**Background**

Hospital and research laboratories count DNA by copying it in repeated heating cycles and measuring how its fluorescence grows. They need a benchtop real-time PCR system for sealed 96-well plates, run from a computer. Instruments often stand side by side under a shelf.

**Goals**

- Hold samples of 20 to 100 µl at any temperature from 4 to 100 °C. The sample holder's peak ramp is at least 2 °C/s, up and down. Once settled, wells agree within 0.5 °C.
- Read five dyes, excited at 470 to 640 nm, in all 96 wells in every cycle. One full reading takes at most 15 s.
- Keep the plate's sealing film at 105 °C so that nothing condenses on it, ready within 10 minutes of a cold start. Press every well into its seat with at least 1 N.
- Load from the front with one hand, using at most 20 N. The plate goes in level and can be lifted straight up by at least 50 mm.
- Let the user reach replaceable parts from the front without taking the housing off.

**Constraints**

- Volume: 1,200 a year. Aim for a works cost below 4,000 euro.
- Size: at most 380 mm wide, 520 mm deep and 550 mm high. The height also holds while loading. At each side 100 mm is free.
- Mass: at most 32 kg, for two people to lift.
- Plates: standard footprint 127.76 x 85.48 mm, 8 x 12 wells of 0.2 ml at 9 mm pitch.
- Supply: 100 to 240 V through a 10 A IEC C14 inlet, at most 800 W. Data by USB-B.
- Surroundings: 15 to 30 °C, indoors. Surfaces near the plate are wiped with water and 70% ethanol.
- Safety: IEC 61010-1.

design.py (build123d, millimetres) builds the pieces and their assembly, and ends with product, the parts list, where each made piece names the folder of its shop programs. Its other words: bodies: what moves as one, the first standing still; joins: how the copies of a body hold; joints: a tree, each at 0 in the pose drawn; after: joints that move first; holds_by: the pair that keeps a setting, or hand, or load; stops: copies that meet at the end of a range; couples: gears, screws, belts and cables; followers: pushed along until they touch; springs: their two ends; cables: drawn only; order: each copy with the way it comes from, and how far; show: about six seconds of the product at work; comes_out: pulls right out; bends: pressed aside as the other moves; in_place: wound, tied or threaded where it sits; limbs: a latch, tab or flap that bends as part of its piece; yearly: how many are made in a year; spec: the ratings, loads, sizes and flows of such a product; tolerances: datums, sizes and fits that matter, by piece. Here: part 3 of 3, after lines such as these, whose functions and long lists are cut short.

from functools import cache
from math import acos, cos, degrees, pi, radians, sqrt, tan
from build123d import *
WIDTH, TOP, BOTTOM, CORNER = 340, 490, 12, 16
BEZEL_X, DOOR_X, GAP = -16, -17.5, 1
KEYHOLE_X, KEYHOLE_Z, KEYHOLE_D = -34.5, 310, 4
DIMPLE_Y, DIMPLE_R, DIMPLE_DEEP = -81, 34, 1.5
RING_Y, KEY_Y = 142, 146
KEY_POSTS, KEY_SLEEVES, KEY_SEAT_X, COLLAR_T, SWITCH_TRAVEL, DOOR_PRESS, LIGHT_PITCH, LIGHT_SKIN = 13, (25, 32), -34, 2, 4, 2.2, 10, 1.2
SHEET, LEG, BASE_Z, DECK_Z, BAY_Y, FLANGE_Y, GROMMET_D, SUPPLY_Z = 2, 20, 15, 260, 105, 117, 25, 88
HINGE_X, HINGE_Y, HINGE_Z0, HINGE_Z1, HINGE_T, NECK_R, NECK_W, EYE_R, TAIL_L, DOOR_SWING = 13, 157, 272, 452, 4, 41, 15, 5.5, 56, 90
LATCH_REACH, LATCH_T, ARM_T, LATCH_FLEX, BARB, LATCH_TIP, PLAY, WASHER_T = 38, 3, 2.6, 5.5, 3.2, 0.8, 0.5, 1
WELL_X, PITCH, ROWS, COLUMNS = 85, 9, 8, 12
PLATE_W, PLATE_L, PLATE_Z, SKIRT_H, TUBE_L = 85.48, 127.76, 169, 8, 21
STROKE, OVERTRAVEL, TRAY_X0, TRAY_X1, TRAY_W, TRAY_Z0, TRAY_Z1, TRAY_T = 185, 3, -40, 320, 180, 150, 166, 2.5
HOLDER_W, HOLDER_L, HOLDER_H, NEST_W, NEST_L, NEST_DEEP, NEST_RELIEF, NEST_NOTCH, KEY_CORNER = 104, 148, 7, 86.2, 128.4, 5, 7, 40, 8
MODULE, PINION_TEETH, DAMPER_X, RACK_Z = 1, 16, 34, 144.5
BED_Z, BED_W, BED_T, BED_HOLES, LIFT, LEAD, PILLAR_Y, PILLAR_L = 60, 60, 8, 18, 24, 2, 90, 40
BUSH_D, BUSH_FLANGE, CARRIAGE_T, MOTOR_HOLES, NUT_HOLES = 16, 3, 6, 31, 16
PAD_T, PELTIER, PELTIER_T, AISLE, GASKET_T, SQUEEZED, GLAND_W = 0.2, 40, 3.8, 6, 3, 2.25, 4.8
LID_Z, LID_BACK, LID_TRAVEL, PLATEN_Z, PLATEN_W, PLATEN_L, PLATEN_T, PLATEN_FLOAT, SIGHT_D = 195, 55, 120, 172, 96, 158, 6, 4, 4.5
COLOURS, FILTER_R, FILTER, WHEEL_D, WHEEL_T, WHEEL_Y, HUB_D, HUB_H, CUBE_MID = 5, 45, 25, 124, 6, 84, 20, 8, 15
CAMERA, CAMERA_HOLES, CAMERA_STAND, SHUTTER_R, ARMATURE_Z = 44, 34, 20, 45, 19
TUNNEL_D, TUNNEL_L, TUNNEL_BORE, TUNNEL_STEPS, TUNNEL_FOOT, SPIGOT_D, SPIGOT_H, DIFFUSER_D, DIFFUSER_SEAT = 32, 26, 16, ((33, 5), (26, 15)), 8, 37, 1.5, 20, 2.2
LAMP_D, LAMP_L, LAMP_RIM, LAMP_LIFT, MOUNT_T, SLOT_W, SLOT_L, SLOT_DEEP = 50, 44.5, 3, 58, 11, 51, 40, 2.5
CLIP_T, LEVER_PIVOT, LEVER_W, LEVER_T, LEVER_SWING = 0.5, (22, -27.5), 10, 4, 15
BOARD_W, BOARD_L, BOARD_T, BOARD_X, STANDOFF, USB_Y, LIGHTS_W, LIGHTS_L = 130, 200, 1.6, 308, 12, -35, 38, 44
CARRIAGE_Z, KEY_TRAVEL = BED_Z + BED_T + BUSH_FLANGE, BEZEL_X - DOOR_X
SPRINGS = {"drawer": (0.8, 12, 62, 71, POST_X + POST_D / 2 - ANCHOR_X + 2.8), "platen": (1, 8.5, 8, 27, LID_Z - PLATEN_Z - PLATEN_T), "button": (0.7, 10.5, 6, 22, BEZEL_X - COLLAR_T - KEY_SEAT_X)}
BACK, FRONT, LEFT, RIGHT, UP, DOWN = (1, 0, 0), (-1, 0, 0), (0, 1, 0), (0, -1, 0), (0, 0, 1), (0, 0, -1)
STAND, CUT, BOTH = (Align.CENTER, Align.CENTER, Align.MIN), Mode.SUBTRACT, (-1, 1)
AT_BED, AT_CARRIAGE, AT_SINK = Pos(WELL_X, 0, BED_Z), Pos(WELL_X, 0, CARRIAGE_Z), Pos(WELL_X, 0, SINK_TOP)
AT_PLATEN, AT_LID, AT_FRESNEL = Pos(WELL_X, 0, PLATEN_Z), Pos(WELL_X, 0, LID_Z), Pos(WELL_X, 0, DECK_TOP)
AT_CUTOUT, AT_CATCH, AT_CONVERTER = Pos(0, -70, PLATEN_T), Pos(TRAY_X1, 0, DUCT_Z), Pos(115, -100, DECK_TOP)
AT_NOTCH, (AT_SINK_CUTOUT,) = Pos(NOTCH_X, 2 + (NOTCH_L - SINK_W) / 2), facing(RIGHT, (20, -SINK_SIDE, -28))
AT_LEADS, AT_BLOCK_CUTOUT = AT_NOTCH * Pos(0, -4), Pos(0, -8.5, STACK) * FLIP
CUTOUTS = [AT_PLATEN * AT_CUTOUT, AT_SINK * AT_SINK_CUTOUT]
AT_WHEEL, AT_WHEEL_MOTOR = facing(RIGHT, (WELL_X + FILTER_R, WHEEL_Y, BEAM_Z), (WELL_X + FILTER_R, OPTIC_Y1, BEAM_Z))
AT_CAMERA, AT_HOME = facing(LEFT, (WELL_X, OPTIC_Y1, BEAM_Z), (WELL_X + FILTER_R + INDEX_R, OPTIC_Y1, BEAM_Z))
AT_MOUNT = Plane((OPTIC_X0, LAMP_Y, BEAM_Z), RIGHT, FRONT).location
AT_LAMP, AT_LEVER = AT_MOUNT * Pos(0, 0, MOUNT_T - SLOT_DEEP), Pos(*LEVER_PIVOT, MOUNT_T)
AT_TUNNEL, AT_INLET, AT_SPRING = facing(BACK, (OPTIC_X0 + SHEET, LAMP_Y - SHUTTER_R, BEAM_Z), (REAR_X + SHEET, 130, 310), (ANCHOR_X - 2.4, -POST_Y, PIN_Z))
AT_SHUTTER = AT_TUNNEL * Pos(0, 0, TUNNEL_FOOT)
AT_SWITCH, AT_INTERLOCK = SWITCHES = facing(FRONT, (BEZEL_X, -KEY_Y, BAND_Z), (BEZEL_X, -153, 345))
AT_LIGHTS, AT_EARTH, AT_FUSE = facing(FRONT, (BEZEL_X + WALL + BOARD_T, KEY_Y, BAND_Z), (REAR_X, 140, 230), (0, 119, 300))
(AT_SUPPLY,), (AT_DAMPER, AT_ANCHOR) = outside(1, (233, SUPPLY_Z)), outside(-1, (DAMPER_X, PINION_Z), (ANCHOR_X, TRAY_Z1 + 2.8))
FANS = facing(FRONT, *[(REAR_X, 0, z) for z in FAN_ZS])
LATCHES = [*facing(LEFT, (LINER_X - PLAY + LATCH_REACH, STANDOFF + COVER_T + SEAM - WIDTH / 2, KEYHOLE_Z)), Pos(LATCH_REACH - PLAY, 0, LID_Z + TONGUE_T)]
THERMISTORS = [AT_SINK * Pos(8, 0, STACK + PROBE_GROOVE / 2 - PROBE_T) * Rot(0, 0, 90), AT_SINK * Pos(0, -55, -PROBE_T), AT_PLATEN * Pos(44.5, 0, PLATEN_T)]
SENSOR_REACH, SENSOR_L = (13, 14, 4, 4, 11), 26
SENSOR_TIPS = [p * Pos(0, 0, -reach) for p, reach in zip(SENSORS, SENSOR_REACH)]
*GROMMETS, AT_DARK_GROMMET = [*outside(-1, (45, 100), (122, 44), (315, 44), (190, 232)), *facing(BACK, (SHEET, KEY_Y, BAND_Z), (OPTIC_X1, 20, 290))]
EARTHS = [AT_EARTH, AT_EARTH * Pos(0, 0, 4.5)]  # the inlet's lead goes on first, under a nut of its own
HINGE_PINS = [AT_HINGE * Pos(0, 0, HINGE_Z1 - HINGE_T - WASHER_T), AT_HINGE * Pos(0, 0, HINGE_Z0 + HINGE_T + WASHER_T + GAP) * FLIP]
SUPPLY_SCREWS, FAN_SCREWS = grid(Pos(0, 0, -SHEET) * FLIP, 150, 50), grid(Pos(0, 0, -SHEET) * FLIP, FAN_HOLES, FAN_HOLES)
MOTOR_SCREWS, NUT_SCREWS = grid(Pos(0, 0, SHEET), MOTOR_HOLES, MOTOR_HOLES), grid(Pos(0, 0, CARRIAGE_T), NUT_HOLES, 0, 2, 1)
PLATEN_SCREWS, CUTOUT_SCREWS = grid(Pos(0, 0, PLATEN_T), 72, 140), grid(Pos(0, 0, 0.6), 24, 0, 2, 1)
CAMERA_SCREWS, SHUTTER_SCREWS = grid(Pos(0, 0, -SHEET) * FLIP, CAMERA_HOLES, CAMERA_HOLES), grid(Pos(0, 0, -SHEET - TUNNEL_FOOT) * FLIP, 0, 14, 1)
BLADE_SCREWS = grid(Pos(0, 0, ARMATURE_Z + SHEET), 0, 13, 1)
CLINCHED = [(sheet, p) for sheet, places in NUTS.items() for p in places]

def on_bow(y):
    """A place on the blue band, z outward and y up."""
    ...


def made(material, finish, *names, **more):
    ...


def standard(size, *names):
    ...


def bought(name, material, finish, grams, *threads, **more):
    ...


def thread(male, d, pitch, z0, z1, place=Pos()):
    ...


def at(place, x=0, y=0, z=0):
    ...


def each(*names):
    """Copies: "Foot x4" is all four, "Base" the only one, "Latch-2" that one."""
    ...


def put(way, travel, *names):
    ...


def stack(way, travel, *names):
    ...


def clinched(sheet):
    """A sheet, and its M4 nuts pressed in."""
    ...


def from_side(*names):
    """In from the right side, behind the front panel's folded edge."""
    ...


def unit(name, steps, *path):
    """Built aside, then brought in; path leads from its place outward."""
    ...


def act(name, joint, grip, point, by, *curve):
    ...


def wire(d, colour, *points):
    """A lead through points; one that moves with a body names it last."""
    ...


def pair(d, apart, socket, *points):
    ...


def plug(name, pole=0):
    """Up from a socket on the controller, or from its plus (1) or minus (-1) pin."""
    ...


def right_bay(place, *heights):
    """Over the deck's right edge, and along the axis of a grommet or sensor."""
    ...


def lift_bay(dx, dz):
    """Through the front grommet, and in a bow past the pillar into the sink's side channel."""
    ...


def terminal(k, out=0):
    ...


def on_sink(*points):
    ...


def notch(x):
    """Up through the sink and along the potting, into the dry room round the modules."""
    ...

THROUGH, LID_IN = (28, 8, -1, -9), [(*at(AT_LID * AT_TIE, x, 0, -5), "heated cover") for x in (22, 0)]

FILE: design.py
HARNESS = [  # insulated with PTFE; plugs, lugs and the ties of the fixed runs are left off
    # Mains: live from the switch through the fuse at the front, in leads with a second sleeve; neutral from the switch, earth by its own stud
    wire(4.5, "brown", at(AT_INLET, -7, -15.5, -32), (318, 124, 298), (285, 150, 300), (100, 148, 300), (66, 124, 303), at(AT_FUSE, 0, -4, -44)),
    wire(4.5, "brown", at(AT_FUSE, 0, 4, -44), (66, 126, 292), (100, 150, 288), (285, 152, 288), (316, 150, 240), (334, 146, 190), terminal(0, 10), terminal(0)),
    wire(2.8, "blue", at(AT_INLET, 7, -15.5, -32), (330, 143, 280), (350, 146, 200), terminal(1, 14), terminal(1)),
    wire(2.8, "green", at(AT_INLET, 0, -11.5, -32), (324, 138, 285), (350, 140, 245), at(EARTHS[0], 0, -4.5, 0.4)),
    wire(2.8, "green", at(EARTHS[1], 0, 4.5, 0.4), (360, 142, 200), terminal(2, 20), terminal(2)),
    # 24 V to the controller
    *[wire(4.2, colour, terminal(k), terminal(k, 24), (x, 158, 170), (x, 156, 315), (x - 2, 118, 342), *plug("supply", pole)[::-1]) for k, colour, x, pole in ((7, "red", 350, 1), (4, "black", 341, -1))],
    # Peltier modules: three strings of two; the unit's leads lie in a long bow that follows the lift
    wire(2.4, "red", *plug("peltier", 1), *lift_bay(1.5, 0), *notch(-3), *on_sink((10, -62.8, 2), (-41, -62.8, 2), (-43, -58, 2))),
    wire(2.4, "black", *plug("peltier", -1), *lift_bay(-1.5, 0), *notch(3), *on_sink((41, -62.8, 2), (43, -58, 2))),
    *[wire(1.4, colour, *on_sink((s * 43, y, 2), (s * 45, y + 4, 2), (s * 45, y + 37, 2), (s * 43, y + 41, 2))) for s, colour in zip(BOTH, ("red", "black")) for y in (-58, -17)],
    *[wire(1.4, "white", *on_sink((-AISLE / 2, y, 2), (AISLE / 2, y + 4, 2))) for y in (-34, 6, 30)],
    # The sink's and the block's cut-outs, in series; either takes the bridge's gate supply away
    wire(1, "red", *plug("cut-outs", 1), *lift_bay(5, 0), *on_sink(at(AT_SINK_CUTOUT, -7, 0, 11.8))),
    *[wire(1, colour, *start, *notch(x), *on_sink((-42, -63, 4), (-45, -56, 4), (-45, -3, 4), (-40, 0, 5), (-4, 0, 5), at(AT_BLOCK_CUTOUT, x, -6.75, 1.2)))
      for colour, x, start in (("red", -1.5, on_sink(at(AT_SINK_CUTOUT, 7, 0, 11.8))), ("black", 1.5, [*plug("cut-outs", -1), *lift_bay(-5, 0)]))],
    # Thermistors
    *pair(0.6, (0.8, 0, 0), "block", *lift_bay(0, 3), *notch(0.8), *on_sink((42, -63, 4), (45, -56, 4), (45, -3, 4)), *[(*at(THERMISTORS[0], 0, y, 0.6), "carriage") for y in (-32, -4)]),
    *pair(0.6, (0.8, 0, 0), "sink", *lift_bay(0, -3), *notch(-0.8), *[(*at(THERMISTORS[1], *p), "carriage") for p in ((3, -8, 1.6), (0, -4, 0.9))]),
    *pair(0.6, (0.8, 0, 0), "platen", *right_bay(GROMMETS[3] * Pos(0, 3), *THROUGH), (215, -70, 225), *LID_IN, (*at(THERMISTORS[2], 0, -4, 0.6), "platen")),
    # Cover heater, in series with its cut-out
    wire(1.6, "red", *plug("heater", 1), *right_bay(GROMMETS[3] * Pos(2, 0), *THROUGH), (218, -70, 222), *LID_IN, *[(*at(CUTOUTS[0], x, y, 11.8), "platen") for x, y in ((44, 9), (22, 8), (7, 0))]),
    wire(1.6, "red", *[(*at(AT_PLATEN, *p), "platen") for p in ((-7, -70, 17.8), (-14, -62, 9), (-14, -54, 6.3))]),
    wire(1.6, "black", *plug("heater", -1), *right_bay(GROMMETS[3] * Pos(-2, 0), *THROUGH), (212, -70, 222), *LID_IN, *[(*at(AT_PLATEN, x, -50, z), "platen") for x, z in ((44, 7.5), (36, 6.3))]),
    # Motors (four cores each), fans, shutter, camera
    wire(4, "grey", *plug("lift"), *right_bay(GROMMETS[1], *THROUGH), at(AT_BED, 0, -45, -34), at(AT_BED, 0, -21.15, -34)),
    wire(4, "grey", *plug("wheel"), (244, 60, 330), (232, 125, 350), at(AT_WHEEL_MOTOR, 45, 0, -29), at(AT_WHEEL_MOTOR, 21.15, 0, -29)),
    *pair(1.4, (3, 0, 0), "fan 1", *right_bay(GROMMETS[2], *THROUGH), at(FANS[0], -60, 30, 20)),
    *pair(1.4, (0, -3, 0), "fan 2", (310, 0, 325), at(FANS[1], 0, 60, 20)),
    *pair(1.2, (0, 1.4, 0), "shutter", *[at(AT_DARK_GROMMET, 0, 0, h) for h in (12, -1, -12)], (150, 80, 275), (50, 80, 275), (48, 35, 310), at(AT_SHUTTER, 0, -11, 6)),
    wire(4.5, "black", *plug("camera"), (248, 40, 335), (232, 135, 325), (110, 150, 322), at(AT_CAMERA, 0, CAMERA / 2, 50)),
    # Lamp, through its converter
    *pair(2, (0, 3, 0), "lamp", (246, -70, 310), (215, -100, 295), at(AT_CONVERTER, 37, 0, 16)),
    *pair(2.2, (0, 3, 0), None, at(AT_CONVERTER, -37, 0, 16), (40, -100, 290), (10, -70, 330), (9, 0, 385), (-12, 30, 392), *[(*at(AT_LAMP, 0, y, LAMP_L - 2), "lamp") for y in (24, 8.4)]),
    # Sensors (three cores each), door and power switches, status lights (four cores)
    *[wire(2.5, "grey", *plug(f"sensor {k + 1}"), *right_bay(SENSOR_TIPS[k], 44, SENSOR_L)) for k in range(4)],
    wire(2.5, "grey", *plug("sensor 5"), (260, 60, 345), (225, 128, 378), at(AT_HOME, 0, -6, 26), at(SENSOR_TIPS[4], z=SENSOR_L)),
    *pair(1.2, (0, 4, 0), "door", *right_bay(AT_INTERLOCK, -50, -19)),
    *pair(1.2, (0, 4, 0), "button", *right_bay(AT_SWITCH, -50, -19)),
    wire(3.5, "grey", *plug("lights"), (300, 110, 315), (250, 142, 240), *[at(GROMMETS[4], 0, 0, h) for h in (60, 10, -1)], at(AT_LIGHTS, -3, 4 - LIGHTS_L / 2)),
]

STEEL, PLATE_STEEL, SHELL, ALLOY, WHITE, BLUE = "galvanised steel DX51D", "mild steel S235", "PC-ABS V0", "aluminium 6061-T6", "#e6e5e4", "#173a86 plastic"
LIFT_MOTOR, WHEEL_MOTOR = "lead screw stepper motor NEMA 17 x 40, Tr8 x 2, 50 long, 200 N, 0.4 N m, 1 A", "stepper motor NEMA 17 x 34, D shaft 5, 0.26 N m, 1 A"
FAN, CATCH = "axial fan 120 x 120 x 38, 24 V 12 W, 250 m3/h, 140 Pa", "push-push latch, 3 mm overtravel, holds 60 N, slotted flange"
DAMPER = "viscous rotary damper, one-way, 0.45 N mm per rpm (90 N mm at 200 rpm), pinion module 1, 16 teeth"  # brakes the drawer on its way out
SHUTTER, SWITCH = "rotary solenoid 22, 45 degrees, 24 V 3 W, spring return", "panel push switch M8, momentary, makes at 0.8 mm, 4 mm travel, 24 V 0.1 A"
SLANT = [0, -sqrt(0.5), sqrt(0.5)]

product = {
    "name": "Benchtop real-time PCR system, 96 wells",
    "yearly": 1200,
    "pieces": {
        **made("steel DC01", WHITE + " paint", "Cover"),
        **made(SHELL, WHITE + " plastic", "Bezel", "Door"),
        **made(SHELL, BLUE, "Drawer front", "Power button"),
        **made("PC V0", BLUE, "Indicator panel"),  # translucent; the printed legends are left off
        **made(STEEL, "zinc steel", "Base", "Right wall", "Left wall", "Rear panel", "Deck", "Air duct"),
        **made(PLATE_STEEL, "zinc steel", "Hinge yoke", "Hinge bracket", "Lamp lever"),
        **made("steel DC01", "black paint", "Front panel", "Door liner"),
        **made("aluminium 5052-H32", "black anodised aluminium", "Optics housing", "Optics hood", "Shutter blade"),
        **made(ALLOY, "black anodised aluminium", "Plate holder", "Platen", "Filter wheel", "Camera mount", "Lamp mount", "Light tunnel"),
        **made(ALLOY, "aluminium", "Lift bed", "Carriage"), **made(ALLOY, "nickel", "Block"),

        **made("aluminium 6063-T6", "aluminium", "Heat sink"),
        **made("PBT-GF30 V0", "black plastic", "Drawer frame", "Heated cover housing", "Filter cube", "Lens frame"),
        **made("PPS-GF40", "black plastic", "Retainer"),
        **made("acetal (POM)", "black plastic", "Guide", "Latch"),
        **made("silicone", "grey rubber", "Block gasket", "Sink gasket", "Mirror pad"),
        **made("foam", "black rubber", "Roof seal", "Skirt seal", "Lens shroud"), **made("felt", "black rubber", "Shaft seal"),
        **made("phosphor bronze", "bronze", "Slotted bush"),
        **made("stainless spring steel 301", "stainless steel", "Lamp clip", flexible=True),
        **made("spring steel", "zinc steel", "Drawer spring", "Platen spring", "Button spring"),
        **made("FR4", "green plastic", "Controller board", "Light board"),
        "PCR plate": bought("PCR plate, 96 x 0.2 ml, semi-skirted, SBS", "PP medical", "clear", 28),
        "Damper": bought(DAMPER, "PC", "black plastic", 6),
        "Damper pinion": bought(DAMPER, "acetal (POM)", "white plastic", 1.5),
        "Push latch": bought(CATCH, "PA6", "black plastic", 7),
        "Push latch hook": bought(CATCH, "acetal (POM)", "white plastic", 0.5),
        "Push latch plunger": bought(CATCH, "acetal (POM)", "white plastic", 0.7),
        "Lift motor": bought(LIFT_MOTOR, "steel", "black paint", 274, *[thread(False, 3, 0.5, -SHEET, -6.5, p) for p in MOTOR_SCREWS]),
        "Lead screw": bought(LIFT_MOTOR, "stainless steel 304", "steel", 20, thread(True, 8, LEAD, 3, 50)),
        "Lift nut": bought(LIFT_MOTOR, "brass", "brass", 14, thread(False, 8, LEAD, -5, 10), *[thread(False, 3, 0.5, -CARRIAGE_T, -9.5, p) for p in NUT_SCREWS]),
        "Lift bush": bought("oil-filled bronze bush with flange, bore 10 G7, outside 16 s7, 16 long", "sintered bronze", "brass", 16),
        "Lift pillar": bought("shoulder screw 10 x 40, M8, ISO 7379, 12.9", "alloy steel 12.9", "blackened steel", 39, thread(True, 8, 1.25, 0, -13)),
        "Platen screw": bought("precision shoulder screw 5 x 20, M4, thread lock", "stainless steel 303", "steel", 5.5, thread(True, 4, 0.7, 0, -6)),
        "Pivot screw": bought("precision shoulder screw 5 x 6, M4, thread lock", "stainless steel 303", "steel", 2.4, thread(True, 4, 0.7, 0, -5)),
        "Hinge screw": bought("precision shoulder screw 5 x 8, M4, thread lock", "stainless steel 303", "steel", 2.7, thread(True, 4, 0.7, 0, -5)),
        "Fan screw": bought("thread-forming fan screw 5 x 12, pan head, cross recess", "steel", "zinc steel", 2.5, thread(True, 5, -1.6, 0, -12)),
        "Locating pin": bought("locating pin 4 m6 x 40, collar 6 x 2, tapered tip, hardened", "stainless steel 420", "steel", 4),
        "Disc spring stack": bought("stack of nine disc springs DIN 2093 A, 10 x 5.2 x 0.5, nested in threes, 975 N", "spring steel 51CrV4", "blackened steel", 2),  # 5.25 free, set 0.7 turn past touching; drawn as one ring
        "Buffer": bought("rubber buffer sleeve 6 x 12 x 19, 60 Shore A", "rubber", "black rubber", 2),
        "Mirror washer": bought("large nylon washer M3, DIN 9021, black", "PA6", "black plastic", 0.05),
        "Spring hook": bought("square-bend screw hook M4 x 30, ball end", "steel", "zinc steel", 4, thread(True, 4, 0.7, 6, -12)),
        "Cover screw": bought("panel screw M4 x 8, cross recess cap 12 x 10", "stainless steel 303", "stainless steel", 7, thread(True, 4, 0.7, 0, -8)),
        "Graphite pad": bought("graphite thermal pad 40 x 122 x 0.2, self-adhesive", "graphite", "dark grey plastic", 1.5),
        "Peltier module": bought("Peltier module for thermal cycling 40 x 40 x 3.8, 12 V 5 A 60 W", "alumina ceramic", "white plastic", 23),  # the six are lapped as a set to 0.01, so that the block clamps each
        "Thermistor": bought("NTC thermistor 10k, 0.1 K, 2 x 8 x 1.2, to 150 C", "ceramic", "black plastic", 0.1),
        "Foil heater": bought("etched foil heater 24 V 60 W, 73 x 109, 96 holes", "polyimide", "#b8681c plastic", 4),
        "Thermal cut-out": bought("bimetal thermostat cut-out, 130 C, opens when hot, 10 A, flat tabs", "phenolic", "black plastic", 5),
        "Sink cut-out": bought("bimetal thermostat cut-out, 85 C, opens when hot, 16 A, flat tabs", "phenolic", "black plastic", 5),
        "Block cut-out": bought("miniature bimetal thermostat cut-out, 115 C, opens when hot, 24 V 2 A, 13.5 x 5.4 x 2.4", "PBT", "white plastic", 0.5),
        "Lead potting": bought("silicone potting compound, 60 Shore A, to 200 C", "silicone", "grey rubber", 0.8),  # cast round the leads, flush with the gasket's seat
        "Relief sealant": bought("black sealant, MS polymer", "rubber", "black rubber", 0.04),
        "Cable tie": bought("cable tie 2.5 x 100, nylon, 80 N", "PA6", "black plastic", 0.1, flexible=True),
        **dict.fromkeys(("Earth washer", "Cover washer"), bought("serrated lock washer 4.3 x 8, DIN 6798 A", "spring steel", "zinc steel", 0.1)),  # the cover's four bite through its paint and earth it
        "Fresnel lens": bought("Fresnel lens 84 x 120 x 2, f 200", "acrylic", "clear", 24),
        "Fold mirror": bought("first-surface mirror 56 x 96 x 6", "glass", "chrome", 80),
        "Excitation filter": bought("band-pass filter 25 x 25 x 2, one each of 470, 520, 550, 580, 640 nm", "glass", "clear", 3),
        "Dichroic": bought("dichroic mirror 25 x 35.6 x 1, one each of 495, 540, 570, 600, 660 nm", "glass", "clear", 2),
        "Emission filter": bought("band-pass filter 25 x 3, one each of 520, 558, 586, 623, 682 nm", "glass", "clear", 4),
        "Heat glass": bought("heat-absorbing glass 45 x 3, toughened", "glass", "clear", 12),
        "Diffuser": bought("ground glass diffuser 20 x 2, fused silica, 120 grit, both faces", "glass", "white plastic", 1.4),
        "Platen window": bought("optical window 70 x 106 x 1.1, borosilicate, anti-reflection coated", "glass", "clear", 18),  # on silicone adhesive; keeps the air over the film as hot as the platen
        "Wheel motor": bought(WHEEL_MOTOR, "steel", "black paint", 216, *[thread(False, 3, 0.5, -SHEET, -6.5, p) for p in MOTOR_SCREWS]),
        "Wheel motor shaft": bought(WHEEL_MOTOR, "stainless steel 303", "steel", 4),
        "Camera": bought("CCD camera, 2/3 inch, 16 bit, SPI, C-mount, 5 V 2 W", "aluminium", "black paint", 110, thread(False, 25.4, 0.794, 0, 8), *[thread(False, 3, 0.5, -SHEET, -12, p) for p in CAMERA_SCREWS]),
        "Camera lens": bought("camera lens 12 mm f/1.4, C-mount, fixed iris, focus lock ring", "aluminium", "black paint", 55, thread(True, 25.4, 0.794, 0, 4)),  # focused and locked on its camera before fitting
        "Shutter solenoid": bought(SHUTTER, "steel", "zinc steel", 30, *[thread(False, 3, 0.5, -SHEET - TUNNEL_FOOT, -15, p) for p in SHUTTER_SCREWS]),
        "Solenoid armature": bought(SHUTTER, "steel", "zinc steel", 11, *[thread(False, 3, 0.5, -SHEET, -6.7, p) for p in BLADE_SCREWS]),
        "Halogen lamp": bought("halogen projector lamp MR16, GX5.3, 12 V 75 W, cool beam, focus 32 from the rim, 44.5 long at most", "glass", "chrome", 28),
        "Lamp socket": bought("ceramic lamp socket GX5.3 with leads", "steatite", "white plastic", 6),
        "Power supply": bought("enclosed power supply 24 V 600 W, 25 A, 100 to 240 V in, fan-cooled, 225 x 124 x 41", "aluminium", "aluminium", 980, *[thread(False, 4, 0.7, -SHEET, -7, p) for p in SUPPLY_SCREWS]),
        "Converter": bought("DC-DC converter module 24 V to 12 V, 8 A", "aluminium", "aluminium", 140),
        "Mains inlet": bought("IEC appliance inlet with two-pole switch, C14, 10 A, snap-in, 2 mm", "PA6", "black plastic", 25),  # the mains filter is the supply's
        "Fuse holder": bought("panel fuse holder 5 x 20, touch-proof, 10 A 250 V, screwdriver cap, snap-in, 2 mm, with fuse T10 A", "PA6", "black plastic", 9),
        "Earth terminal": bought("crimp ring terminal M4", "copper", "steel", 0.4),
        "Power switch": bought(SWITCH, "PBT", "black plastic", 1.5, thread(True, 8, 0.75, 0, -14)),
        "Door interlock switch": bought(SWITCH, "PBT", "black plastic", 1.5, thread(True, 8, 0.75, 0, -14)),
        "Switch plunger": bought(SWITCH, "PBT", "red plastic", 0.2),
        "Fan": bought(FAN, "PBT-GF30", "black plastic", 170),
        "Fan rotor": bought(FAN, "PBT-GF30", "dark grey plastic", 110),
        "Sensor": bought("photoelectric proximity sensor M5 x 26, range 10 mm, NPN, 24 V", "stainless steel 303", "steel", 4, thread(True, 5, 0.5, 0, SENSOR_L)),
        "Inductive sensor": bought("inductive proximity sensor M5 x 26, range 1.5 mm on all metals, NPN, 24 V", "stainless steel 303", "steel", 4, thread(True, 5, 0.5, 0, SENSOR_L)),
        "Grommet": bought("snap-in cable grommet bushing, hole 25, bore 20", "PA6", "black plastic", 1.8),  # every plug of the harness passes through
        "Membrane grommet": bought("membrane cable grommet, hole 16, black", "rubber EPDM", "black rubber", 1.5),
        "Foot": bought("rubber foot 30 x 15, screw hole M5, 21 kg", "rubber", "black rubber", 11),
        **standard("ISO7380 M4x6", *[n + " screw" for n in ("Base", "Duct", "Front", "Rear", "Deck", "Bracket", "Yoke", "Optics", "Supply", "Converter")]),
        **standard("ISO7380 M4x10", *[n + " screw" for n in ("Hood", "Bed", "Sink", "Frame", "Retainer")]),
        **standard("ISO4762 M4x16", "Mount screw"), **standard("ISO7380 M6x25 thread lock", "Stop screw"), **standard("ISO7380 M5x10", "Foot screw"),
        **standard("ISO4762 M3x6", *[n + " screw" for n in ("Board", "Damper", "Push latch", "Cut-out", "Mirror")]),
        **standard("ISO4762 M3x30", "Camera screw"), **standard("ISO4026 M4x8 thread lock", "Set screw"),
        **standard("ISO4762 M3x6 thread lock", "Wheel motor screw", "Armature screw"), **standard("ISO4762 M3x8 thread lock", "Lift motor screw", "Cube screw"),
        **standard("ISO4762 M3x10 thread lock", "Carriage screw", "Door latch screw"), **standard("ISO4762 M3x14 thread lock", "Shutter screw"),
        **standard("TAPPING 4.2x13", *[n + " screw" for n in ("Bezel", "Liner", "Drawer", "Button", "Guide")]), **standard("TAPPING 4.2x16", "Indicator screw"),
        **standard("TAPPING 2.9x9.5", "Cover latch screw"), **standard("ISO4762 M5x25 A2 thread lock", "Block screw"), **standard("STANDOFF M3x10", "Mirror standoff"),
        **standard("CLINCH M3", "Damper nut", "Push latch nut"), **standard("CLINCH M4", "Clinch nut"),
        **standard("CLINCH M5", "Foot nut"), **standard("CLINCH M6", "Stop nut"), **standard("STUD M4x12", "Earth stud"),
        **standard("STANDOFF M3x12", "Board standoff", "Latch standoff"), **standard("ISO4032 M4", "Earth nut", "Hook nut"),
        **standard("ISO4035 M5x0.5", "Sensor nut"), **standard("ISO4035 M8x0.75", "Switch nut"),
        **standard("ISO7089 M5", "Button washer", "Lever washer", "Block washer"), **standard("NYLON M5", "Hinge washer"), **standard("DIN137 M4", "Spring washer"),
    },
    "bodies": {
        "frame": ["Base-1"],
        "drawer": each("Drawer frame", "Drawer front", "Drawer screw x2"),
        "holder": each("Plate holder"), "plate": each("PCR plate"), "pinion": each("Damper pinion"),
        "hook": each("Push latch hook"), "trigger": each("Push latch plunger"), "lead screw": each("Lead screw"),
        "carriage": each("Carriage", "Lift nut", "Lift bush", "Slotted bush", "Carriage screw x2", "Heat sink", "Sink screw x4", "Locating pin x2", "Graphite pad x4", "Peltier module x6", "Block",
                         "Block cut-out", "Block washer x4", "Disc spring stack x4", "Block screw x4", "Block gasket", "Sink gasket", "Retainer", "Spring washer x8", "Retainer screw x8",
                         "Thermistor x2", "Lead potting", "Sink cut-out", "Cut-out screw-3", "Cut-out screw-4"),
        "heated cover": each("Heated cover housing", "Latch-2", "Cover latch screw x2", "Cable tie"),
        "platen": each("Platen", "Foil heater", "Platen window", "Thermal cut-out", "Cut-out screw x2", "Thermistor-3", "Platen screw x4"),
        "wheel": each("Filter wheel", "Wheel motor shaft", "Set screw", "Filter cube x5", "Cube screw x10", "Excitation filter x5", "Dichroic x5", "Emission filter x5"),
        "shutter": each("Solenoid armature", "Shutter blade", "Armature screw x2"), "lamp": each("Halogen lamp", "Lamp socket"), "lever": each("Lamp lever"),
        "door": each("Door", "Door liner", "Liner screw x4", "Hinge yoke", "Yoke screw x4"),
        "button": each("Power button", "Button washer x2", "Button screw x2"), "plunger": ["Switch plunger-1"], "interlock": ["Switch plunger-2"],
        "rotor 1": ["Fan rotor-1"], "rotor 2": ["Fan rotor-2"],
    },
    "joins": [
        *[[copy, host + "-1", how] for names, host, how in (
            (["Foot nut x4"], "Base", "press"), (["Board standoff x8"], "Deck", "press"), (["Latch standoff x2"], "Front panel", "press"),
            (["Damper nut x2"], "Right wall", "press"), (["Stop nut x2"], "Left wall", "press"), (["Push latch nut x2"], "Air duct", "press"),
            (["Lead potting"], "Heat sink", "glue"), (["Cable tie"], "Heated cover housing", "tie"), (["Earth stud"], "Rear panel", "press"), (["Lift bush", "Slotted bush"], "Carriage", "press"),
            (["Locating pin x2"], "Heat sink", "press"), (["Mirror standoff x4"], "Optics hood", "press"), (["Buffer"], "Stop screw", "press"),
            (["Lamp socket"], "Halogen lamp", "press"),  # sprung contacts that pull off by hand
            (["Mains inlet"], "Rear panel", "snap"), (["Grommet x4"], "Right wall", "snap"),
            (["Grommet-5", "Fuse holder"], "Front panel", "snap"), (["Membrane grommet"], "Optics housing", "snap"), (["Thermistor-1", "Block cut-out", "Graphite pad-3", "Graphite pad-4"], "Block", "glue"),
            (["Thermistor-2", "Graphite pad x2"], "Heat sink", "glue"), (["Thermistor-3", "Foil heater"], "Platen", "glue"), (["Fold mirror", "Optics hood"], "Mirror pad", "glue"),
            (["Roof seal", "Skirt seal"], "Optics hood", "glue"), (["Relief sealant x8"], "Optics housing", "glue"), (["Shaft seal"], "Deck", "glue"),
            (["Lens shroud"], "Camera lens", "glue"), (["Diffuser"], "Light tunnel", "glue"), (["Platen window"], "Foil heater", "glue"),
        ) for copy in each(*names)],
        *[[f"Clinch nut-{k + 1}", sheet + "-1", "press"] for k, (sheet, _) in enumerate(CLINCHED)],
        *[[f"{glass}-{k + 1}", f"Filter cube-{k + 1}", "glue"] for glass in ("Excitation filter", "Dichroic") for k in range(COLOURS)],
    ],
    "joints": [
        {"name": "drawer", "type": "slide", "on": "frame", "moves": "drawer", "at": [WELL_X, 0, TRAY_Z0], "axis": FRONT, "range": [-OVERTRAVEL, STROKE], "after": {"hook": 12}, "holds_by": each("Push latch hook", "Drawer frame")},
        {"name": "hook", "type": "hinge", "on": "frame", "moves": "hook", "at": at(AT_CATCH, 13, 8.5, 5), "axis": DOWN, "range": [0, 12], "holds_by": each("Push latch", "Push latch hook")},  # the plunger turns it by a heart cam inside the unit
        {"name": "trigger", "type": "slide", "on": "frame", "moves": "trigger", "at": at(AT_CATCH, 10, 0, 5), "axis": BACK, "range": [0, OVERTRAVEL]},
        {"name": "pinion", "type": "hinge", "on": "frame", "moves": "pinion", "at": at(AT_DAMPER), "axis": RIGHT},
        {"name": "holder", "type": "slide", "on": "drawer", "moves": "holder", "at": [WELL_X, 0, TRAY_Z1], "axis": UP, "range": [0, 30], "comes_out": True, "after": {"drawer": STROKE}, "holds_by": "hand"},  # let go, it falls back into its pocket
        {"name": "plate", "type": "slide", "on": "holder", "moves": "plate", "at": [WELL_X, 0, PLATE_Z], "axis": UP, "range": [0, 30], "comes_out": True, "after": {"drawer": STROKE}},
        {"name": "lead screw", "type": "hinge", "on": "frame", "moves": "lead screw", "at": at(AT_BED), "axis": DOWN, "range": [0, 360 * LIFT / LEAD]},
        {"name": "lift", "type": "slide", "on": "frame", "moves": "carriage", "at": at(AT_CARRIAGE), "axis": UP, "range": [0, LIFT]},
        {"name": "heated cover", "type": "slide", "on": "frame", "moves": "heated cover", "at": at(AT_LID), "axis": BACK, "range": [0, LID_TRAVEL], "after": {"door": DOOR_SWING, "cover latch": LATCH_FLEX}, "holds_by": each("Latch-2", "Front panel")},  # for cleaning, the lift stops at 17, with its pins under the platen
        {"name": "platen", "type": "slide", "on": "heated cover", "moves": "platen", "at": at(AT_PLATEN), "axis": UP, "range": [0, PLATEN_FLOAT]},
        {"name": "wheel", "type": "hinge", "on": "frame", "moves": "wheel", "at": at(AT_WHEEL), "axis": RIGHT},
        {"name": "shutter", "type": "hinge", "on": "frame", "moves": "shutter", "at": at(AT_SHUTTER), "axis": FRONT, "range": [0, 45], "holds_by": each("Shutter solenoid", "Solenoid armature")},  # current holds it open, the unit's spring shuts it
        {"name": "lever", "type": "hinge", "on": "frame", "moves": "lever", "at": at(AT_MOUNT * AT_LEVER), "axis": BACK, "range": [0, LEVER_SWING], "after": {"door": DOOR_SWING}, "holds_by": "hand"},
        {"name": "lamp", "type": "slide", "on": "frame", "moves": "lamp", "at": at(AT_LAMP), "axis": UP, "range": [0, LAMP_LIFT], "after": {"door": DOOR_SWING}, "holds_by": each("Lamp clip", "Halogen lamp")},  # once above the clip it is taken out forward
        {"name": "door", "type": "hinge", "on": "frame", "moves": "door", "at": at(HINGE_PINS[0]), "axis": DOWN, "range": [0, DOOR_SWING], "after": {"door latch": LATCH_FLEX}, "holds_by": each("Latch-1", "Door liner")},
        {"name": "button", "type": "slide", "on": "frame", "moves": "button", "at": at(AT_SWITCH), "axis": BACK, "range": [0, KEY_TRAVEL]},
        {"name": "plunger", "type": "slide", "on": "frame", "moves": "plunger", "at": at(AT_SWITCH), "axis": BACK, "range": [0, SWITCH_TRAVEL]},
        {"name": "interlock", "type": "slide", "on": "frame", "moves": "interlock", "at": at(AT_INTERLOCK), "axis": BACK, "range": [-DOOR_PRESS, SWITCH_TRAVEL - DOOR_PRESS]},
        *[{"name": f"fan {k + 1}", "type": "hinge", "on": "frame", "moves": f"rotor {k + 1}", "at": at(p), "axis": BACK} for k, p in enumerate(FANS)],
    ],
    "limbs": [{"name": name, "of": f"Latch-{k + 1}", "box": [[-LATCH_REACH - 12, -7, -BARB - 1], [-7, 7, 3]], "at": at(LATCHES[k], -7, 0, 1), "axis": axis, "range": [0, LATCH_FLEX]}
              for k, (name, axis) in enumerate((("door latch", DOWN), ("cover latch", LEFT)))],
    "stops": [{"joint": joint, "at": value, "between": each(*names)} for joint, value, *names in (
        ("drawer", -OVERTRAVEL, "Drawer frame", "Push latch"), ("drawer", STROKE, "Drawer frame", "Buffer"), ("lift", 0, "Lift bush", "Lift bed"), ("lift", LIFT, "Lift bush", "Lift pillar"),
        ("holder", 0, "Plate holder", "Drawer frame"), ("plate", 0, "PCR plate", "Plate holder"), ("lamp", 0, "Halogen lamp", "Lamp mount"), ("lamp", LAMP_LIFT, "Halogen lamp", "Front panel"),  # the lamp is free before it rises so far
        ("heated cover", 0, "Heated cover housing", "Front panel"), ("heated cover", LID_TRAVEL, "Heated cover housing", "Stop screw-2"),
        ("platen", 0, "Platen screw", "Heated cover housing"), ("platen", PLATEN_FLOAT, "Platen", "Heated cover housing"),
        ("lever", 0, "Lamp lever", "Mount screw-1"), ("lever", LEVER_SWING, "Lamp lever", "Mount screw-2"), ("door", DOOR_SWING, "Hinge yoke", "Front panel"),
        ("button", 0, "Button washer", "Bezel"), ("button", KEY_TRAVEL, "Power button", "Bezel"))],
    "couples": [{"follows": "lift", "drive": "lead screw", "ratio": LEAD / 360, "between": each("Lift nut", "Lead screw")},
                {"follows": "pinion", "drive": "drawer", "ratio": degrees(2 / (MODULE * PINION_TEETH)), "between": each("Damper pinion", "Drawer frame")}],
    "followers": [{"joint": joint, "between": each(*names), "toward": -1} for joint, *names in (
        ("plate", "PCR plate", "Block"), ("platen", "Platen", "PCR plate"), ("trigger", "Push latch plunger", "Drawer frame"),
        ("plunger", "Switch plunger", "Power button"), ("interlock", "Switch plunger-2", "Door liner"), ("lamp", "Halogen lamp", "Lamp lever"))],
    "bends": [each("Lamp clip", "Halogen lamp")],
    "springs": [
        {"copy": "Drawer spring-1", "from": ["frame", at(AT_SPRING)], "to": ["drawer", at(AT_SPRING, z=SPRINGS["drawer"][4])]},
        *[{"copy": f"Platen spring-{k + 1}", "from": ["platen", at(AT_PLATEN * p)], "to": ["heated cover", at(AT_PLATEN * p, z=SPRINGS["platen"][4])]} for k, p in enumerate(PLATEN_SCREWS)],
        {"copy": "Button spring-1", "from": ["frame", at(AT_SWITCH, z=COLLAR_T)], "to": ["button", at(AT_SWITCH, z=BEZEL_X - KEY_SEAT_X)]},
    ],
    "cables": HARNESS,
    "order": [
        {"put": ["Base-1"]}, put(UP, 10, "Foot nut x4"), *stack(DOWN, 25, "Foot x4", "Foot screw x4"),
        *unit("duct", [*clinched("Air duct"), put(DOWN, 10, "Push latch nut x2")], (0, 0, 30)), put(DOWN, 20, "Duct screw x2"),
        *unit("left wall", [*clinched("Left wall"), put(RIGHT, 20, "Stop nut x2"), put(RIGHT, 20, "Guide-3", "Guide-4"), put(LEFT, 20, *[f"Guide screw-{k}" for k in range(7, 13)]),
                            put(LEFT, 50, "Power supply"), put(RIGHT, 10, "Supply screw x4")], (0, 60, 0)),
        *unit("right wall", [*clinched("Right wall"), put(LEFT, 20, "Damper nut x2"), put(LEFT, 20, "Guide x2"), put(RIGHT, 20, "Guide screw x6")], (0, -60, 0)),
        put(DOWN, 20, "Base screw x6"),
        *unit("lift", [
            {"put": ["Lift bed-1"]}, put(DOWN, 60, "Lift motor", "Lead screw", "Lift nut"), put(UP, 15, "Lift motor screw x4"),
            *unit("carriage", [{"put": ["Carriage-1"]}, put(DOWN, 20, "Lift bush", "Slotted bush")], (0, 0, 50)), *stack(UP, 60, "Carriage screw x2", "Lift pillar x2"),
            *unit("thermal unit", [{"put": ["Heat sink-1"]}, *stack(UP, 20, "Locating pin x2", "Graphite pad x2", "Peltier module x6", "Thermistor-2"),
                                   *unit("block", [{"put": ["Block-1"]}, *stack(DOWN, 10, "Thermistor-1", "Block cut-out", "Graphite pad-3", "Graphite pad-4")], (0, 0, 40)),
                                   *stack(DOWN, 60, "Block washer x4", "Disc spring stack x4", "Block screw x4"), {"put": ["Lead potting-1"], "in_place": "poured"},
                                   *stack(UP, 40, "Block gasket", "Sink gasket", "Retainer", "Spring washer x8", "Retainer screw x8"),
                                   put(RIGHT, 20, "Sink cut-out"), put(RIGHT, 20, "Cut-out screw-3", "Cut-out screw-4")], (0, 0, 50)),
            put(DOWN, 60, "Sink screw x4")], (-170, 0, 0)),
        put(RIGHT, 15, "Bed screw x2"), put(LEFT, 15, "Bed screw-3", "Bed screw-4"), put(RIGHT, 60, "Grommet x4"),
        *unit("front panel", [{"put": ["Front panel-1"]}, put(RIGHT, 15, "Latch standoff x2"), *stack(BACK, 30, "Hinge bracket", "Grommet-5"), put(FRONT, 10, "Bracket screw x2")], (-40, 0, 0)),
        put(FRONT, 10, "Front screw x4"),
        *unit("bezel", [{"put": ["Bezel-1"]}, put(FRONT, 70, "Power switch", "Switch plunger"), put(FRONT, 70, "Door interlock switch", "Switch plunger-2"),
                        put(BACK, 20, "Switch nut x2"), *stack(FRONT, 70, "Button spring", "Power button", "Indicator panel"),
                        *stack(BACK, 25, "Button washer x2", "Button screw x2", "Light board", "Indicator screw x2")], (-30, 0, 0)),
        put(BACK, 15, "Bezel screw x6"),
        *unit("drawer", [{"put": ["Drawer frame-1"]}, put(FRONT, 30, "Drawer front"), put(BACK, 15, "Drawer screw x2")], (-400, 0, 0)),
        from_side("Damper", "Damper pinion"), from_side("Damper screw x2"), put(LEFT, 90, "Stop screw-1"), {"put": ["Buffer-1"], "path": [(0, -20, 0), (0, 0, 100)]},
        *stack(RIGHT, 90, "Sensor x2", "Inductive sensor x2", "Sensor nut x4"), *stack(UP, 110, "Plate holder", "PCR plate"),  # it is the user who loads the plate
        {"put": ["Spring hook-1"], "path": [(0, 22, 0), (20, 0, 100)]}, from_side("Hook nut"), put(UP, 100, "Drawer spring"),
        {"put": each("Push latch", "Push latch hook", "Push latch plunger"), "path": [(0, 15, 0), (10, 0, 0), (0, 0, 130)]}, put(UP, 15, "Push latch screw x2"),
        *unit("heated cover", [{"put": ["Platen-1"]}, *stack(UP, 20, "Foil heater", "Platen window", "Thermistor-3", "Thermal cut-out", "Cut-out screw x2", "Platen spring x4", "Heated cover housing"),
                               put(UP, 40, "Platen screw x4"), {"put": ["Cable tie-1"], "in_place": "tied"}], (380, 0, 0)),
        put(LEFT, 30, "Stop screw-2"), {"put": ["Latch-2"], "path": [(0, -10, 0), (0, 0, 20), (-120, 0, 0)]}, put(UP, 15, "Cover latch screw x2"),
        *unit("deck", [*clinched("Deck"), *stack(DOWN, 15, "Board standoff x8", "Shaft seal")], (380, 0, 0)), put(UP, 10, "Deck screw x6"), *stack(UP, 20, "Fresnel lens", "Lens frame", "Frame screw x2"),
        *unit("optics", [
            *clinched("Optics housing"), {"put": each("Relief sealant x8"), "in_place": "poured"}, *stack(BACK, 20, "Light tunnel", "Diffuser", "Membrane grommet"),
            put(BACK, 20, "Shutter solenoid", "Solenoid armature"), *stack(BACK, 20, "Shutter blade", "Armature screw x2"),
            *stack(FRONT, 20, "Shutter screw x2", "Heat glass", "Lamp mount", "Lamp clip", "Mount screw x2", "Lever washer", "Lamp lever", "Pivot screw"),
            *unit("camera", [{"put": ["Camera-1"]}, *stack(RIGHT, 40, "Camera lens", "Camera mount")], (0, 20, 0)), *stack(RIGHT, 35, "Camera screw x4", "Lens shroud"),
            put(LEFT, 30, "Wheel motor", "Wheel motor shaft"), put(RIGHT, 10, "Wheel motor screw x4"), *stack(LEFT, 30, "Inductive sensor-3", "Sensor nut-5"),
            *unit("wheel", [{"put": ["Filter wheel-1"]}, *stack(RIGHT, 35, "Emission filter x5", "Filter cube x5", "Cube screw x10", "Dichroic x5", "Excitation filter x5")], (0, -20, 0), (0, 0, 140)),
            put(BACK, 12, "Set screw")], (0, 0, 20), (400, 0, 0)),
        {"put": each("Optics screw x4"), "path": [(0, 0, 20), (15, 0, 0), (0, -260, 0)]},
        *unit("hood", [{"put": ["Optics hood-1"]}, put(SLANT, 15, "Mirror standoff x4"),
                       *stack([0, SLANT[2], SLANT[1]], 20, "Roof seal", "Skirt seal", "Mirror pad", "Fold mirror", "Mirror washer x4", "Mirror screw x4")], (0, -20, 20), (400, 0, 0)), put(SLANT, 15, "Hood screw x4"),
        *stack(UP, 20, "Converter", "Converter screw x2", "Controller board", "Board screw x8"),
        put(FRONT, 60, "Fuse holder"),
        *unit("lamp", [{"put": ["Halogen lamp-1"]}, put(FRONT, 10, "Lamp socket")], (0, 0, 30), (-110, 0, 0)),
        *unit("door", [{"put": ["Hinge yoke-1"]}, *stack(FRONT, 30, "Door liner", "Yoke screw x4", "Door"), put(BACK, 20, "Liner screw x4")], (0, -3, 0), (-100, 0, 0)),
        put(BACK, 80, "Hinge washer x2"), put(UP, 14, "Hinge screw-1"), put(DOWN, 14, "Hinge screw-2"), {"put": ["Latch-1"], "path": [(0, 3.6, 0), (60, 0, 0)]}, put(LEFT, 10, "Door latch screw x2"),
        *unit("rear panel", [*clinched("Rear panel"), *stack(BACK, 40, "Earth stud", "Mains inlet"), *stack(FRONT, 15, *[f"Earth {n}-{k}" for k in (1, 2) for n in ("terminal", "washer", "nut")]),
                             *[put(FRONT, 30, f"Fan-{k}", f"Fan rotor-{k}") for k in (1, 2)], put(BACK, 15, "Fan screw x8")], (60, 0, 0)),
        put(BACK, 10, "Rear screw x6"), put(BACK, 400, "Cover"), *stack(BACK, 12, "Cover washer x4", "Cover screw x4"),
    ],
    "show": [{"move": {"drawer": -OVERTRAVEL}, "seconds": 0.2}, {"move": {"hook": 12}, "seconds": 0.1}, {"move": {"drawer": STROKE}, "seconds": 1.4}, {"move": {"drawer": 0}, "seconds": 1.2},
             {"move": {"hook": 0}, "seconds": 0.1}, {"move": {"lead screw": 360 * LIFT / LEAD}, "seconds": 0.6}, {"light": True, "seconds": 0.2},
             {"move": {"shutter": 45, "wheel": 360, "fan 1": 720, "fan 2": 720}, "seconds": 1}, {"light": False, "seconds": 0.1},
             {"move": {"shutter": 0, "door latch": LATCH_FLEX}, "seconds": 0.1}, {"move": {"door": DOOR_SWING}, "seconds": 1.2}],
    "tolerances": {piece: {"general": "ISO 2768-mK", "features": [{"at": [0, s * PILLAR_Y, 3], "position": 0.05} for s in BOTH]} for piece in ("Lift bed", "Carriage")},
    "spec": {
        "size": [460, WIDTH, TOP], "grams": 28500, "volts": 230, "watts": 680,  # it takes 100 to 240 V
        "hot": {"Block-1": 100, "Platen-1": 105, "Foil heater-1": 110, "Halogen lamp-1": 250},
        "mates": [["Plate holder-1", "SBS nest"], ["Block-1", "tube 0.2 hole"], ["Block-1", "pitch 9"], ["Platen-1", "pitch 9"]],
        "wetted": ["PCR plate-1"], "meets": ["water", "ethanol"], "range_c": [4, 100],
        "work": [{"drive": "lead screw", "by": "motor", "out": "lift", "travel": LIFT, "newtons": 170, "rated": 400}],
        "loads": [{"on": "Block-1", "newtons": 170, "way": DOWN}, {"on": "Heated cover housing-1", "newtons": 170, "way": UP}],
        "acts": [
            act("key press", "button", "Power button", on_bow(-RING_Y).origin, ["Button spring-1", "bought switch"], (0, 2.6), (0.8, 4.4), (1, 4.1), (KEY_TRAVEL, 4.8)),
            act("push to release the drawer", "drawer", "Drawer front", on_bow(DIMPLE_Y).origin, ["Drawer spring-1", "bought push latch"], (0, 13.5), (-OVERTRAVEL, 17)),
            act("seat the plate holder", "holder", "Plate holder", (WELL_X, -NEST_L / 2 - 5, TRAY_Z1), ["weight"], (30, -0.9), (0, -0.9)),
            act("plate in nest", "plate", "PCR plate", (WELL_X, 0, PLATE_Z), ["weight"], (30, -0.3), (0, -0.3)),
            act("drawer", "drawer", "Drawer front", on_bow(DIMPLE_Y).origin, ["Drawer spring-1", each("Drawer frame", "Guide"), "bought push latch"], (STROKE, 5), (0, 13.5), (-OVERTRAVEL, 17)),
            act("free the door latch with a screwdriver", "door latch", "Latch-1", at(LATCHES[0], -LATCH_REACH - 8), ["Latch-1"], (0, 0), (LATCH_FLEX, 8)),
            act("swing the access panel open", "door", "Door", (KEYHOLE_X, -WIDTH / 2 + 1, KEYHOLE_Z - 40), [each("Hinge yoke", "Hinge bracket")], (0, 0.3), (DOOR_SWING, 0.3)),
            act("raise the heated cover's catch", "cover latch", "Latch-2", at(LATCHES[1], -LATCH_REACH - 9), ["Latch-2"], (0, 0), (LATCH_FLEX, 8)),
            act("slide the heated cover back", "heated cover", "Heated cover housing", (9, 45, LID_Z + 12), [each("Heated cover housing", "Guide-2")], (0, 1.5), (LID_TRAVEL, 1.2)),
            act("press the lamp release", "lever", "Lamp lever", at(AT_MOUNT * AT_LEVER, 39, LEVER_W / 2, 30), [each("Lamp clip", "Halogen lamp")], (0, 0.5), (4, 3), (LEVER_SWING, 2.5)),
            act("draw the lamp from its slot", "lamp", "Halogen lamp", at(AT_LAMP, z=31), [each("Lamp clip", "Halogen lamp")], (0, 5), (20, 0.4), (LAMP_LIFT, 0.4)),
        ],
    },
}
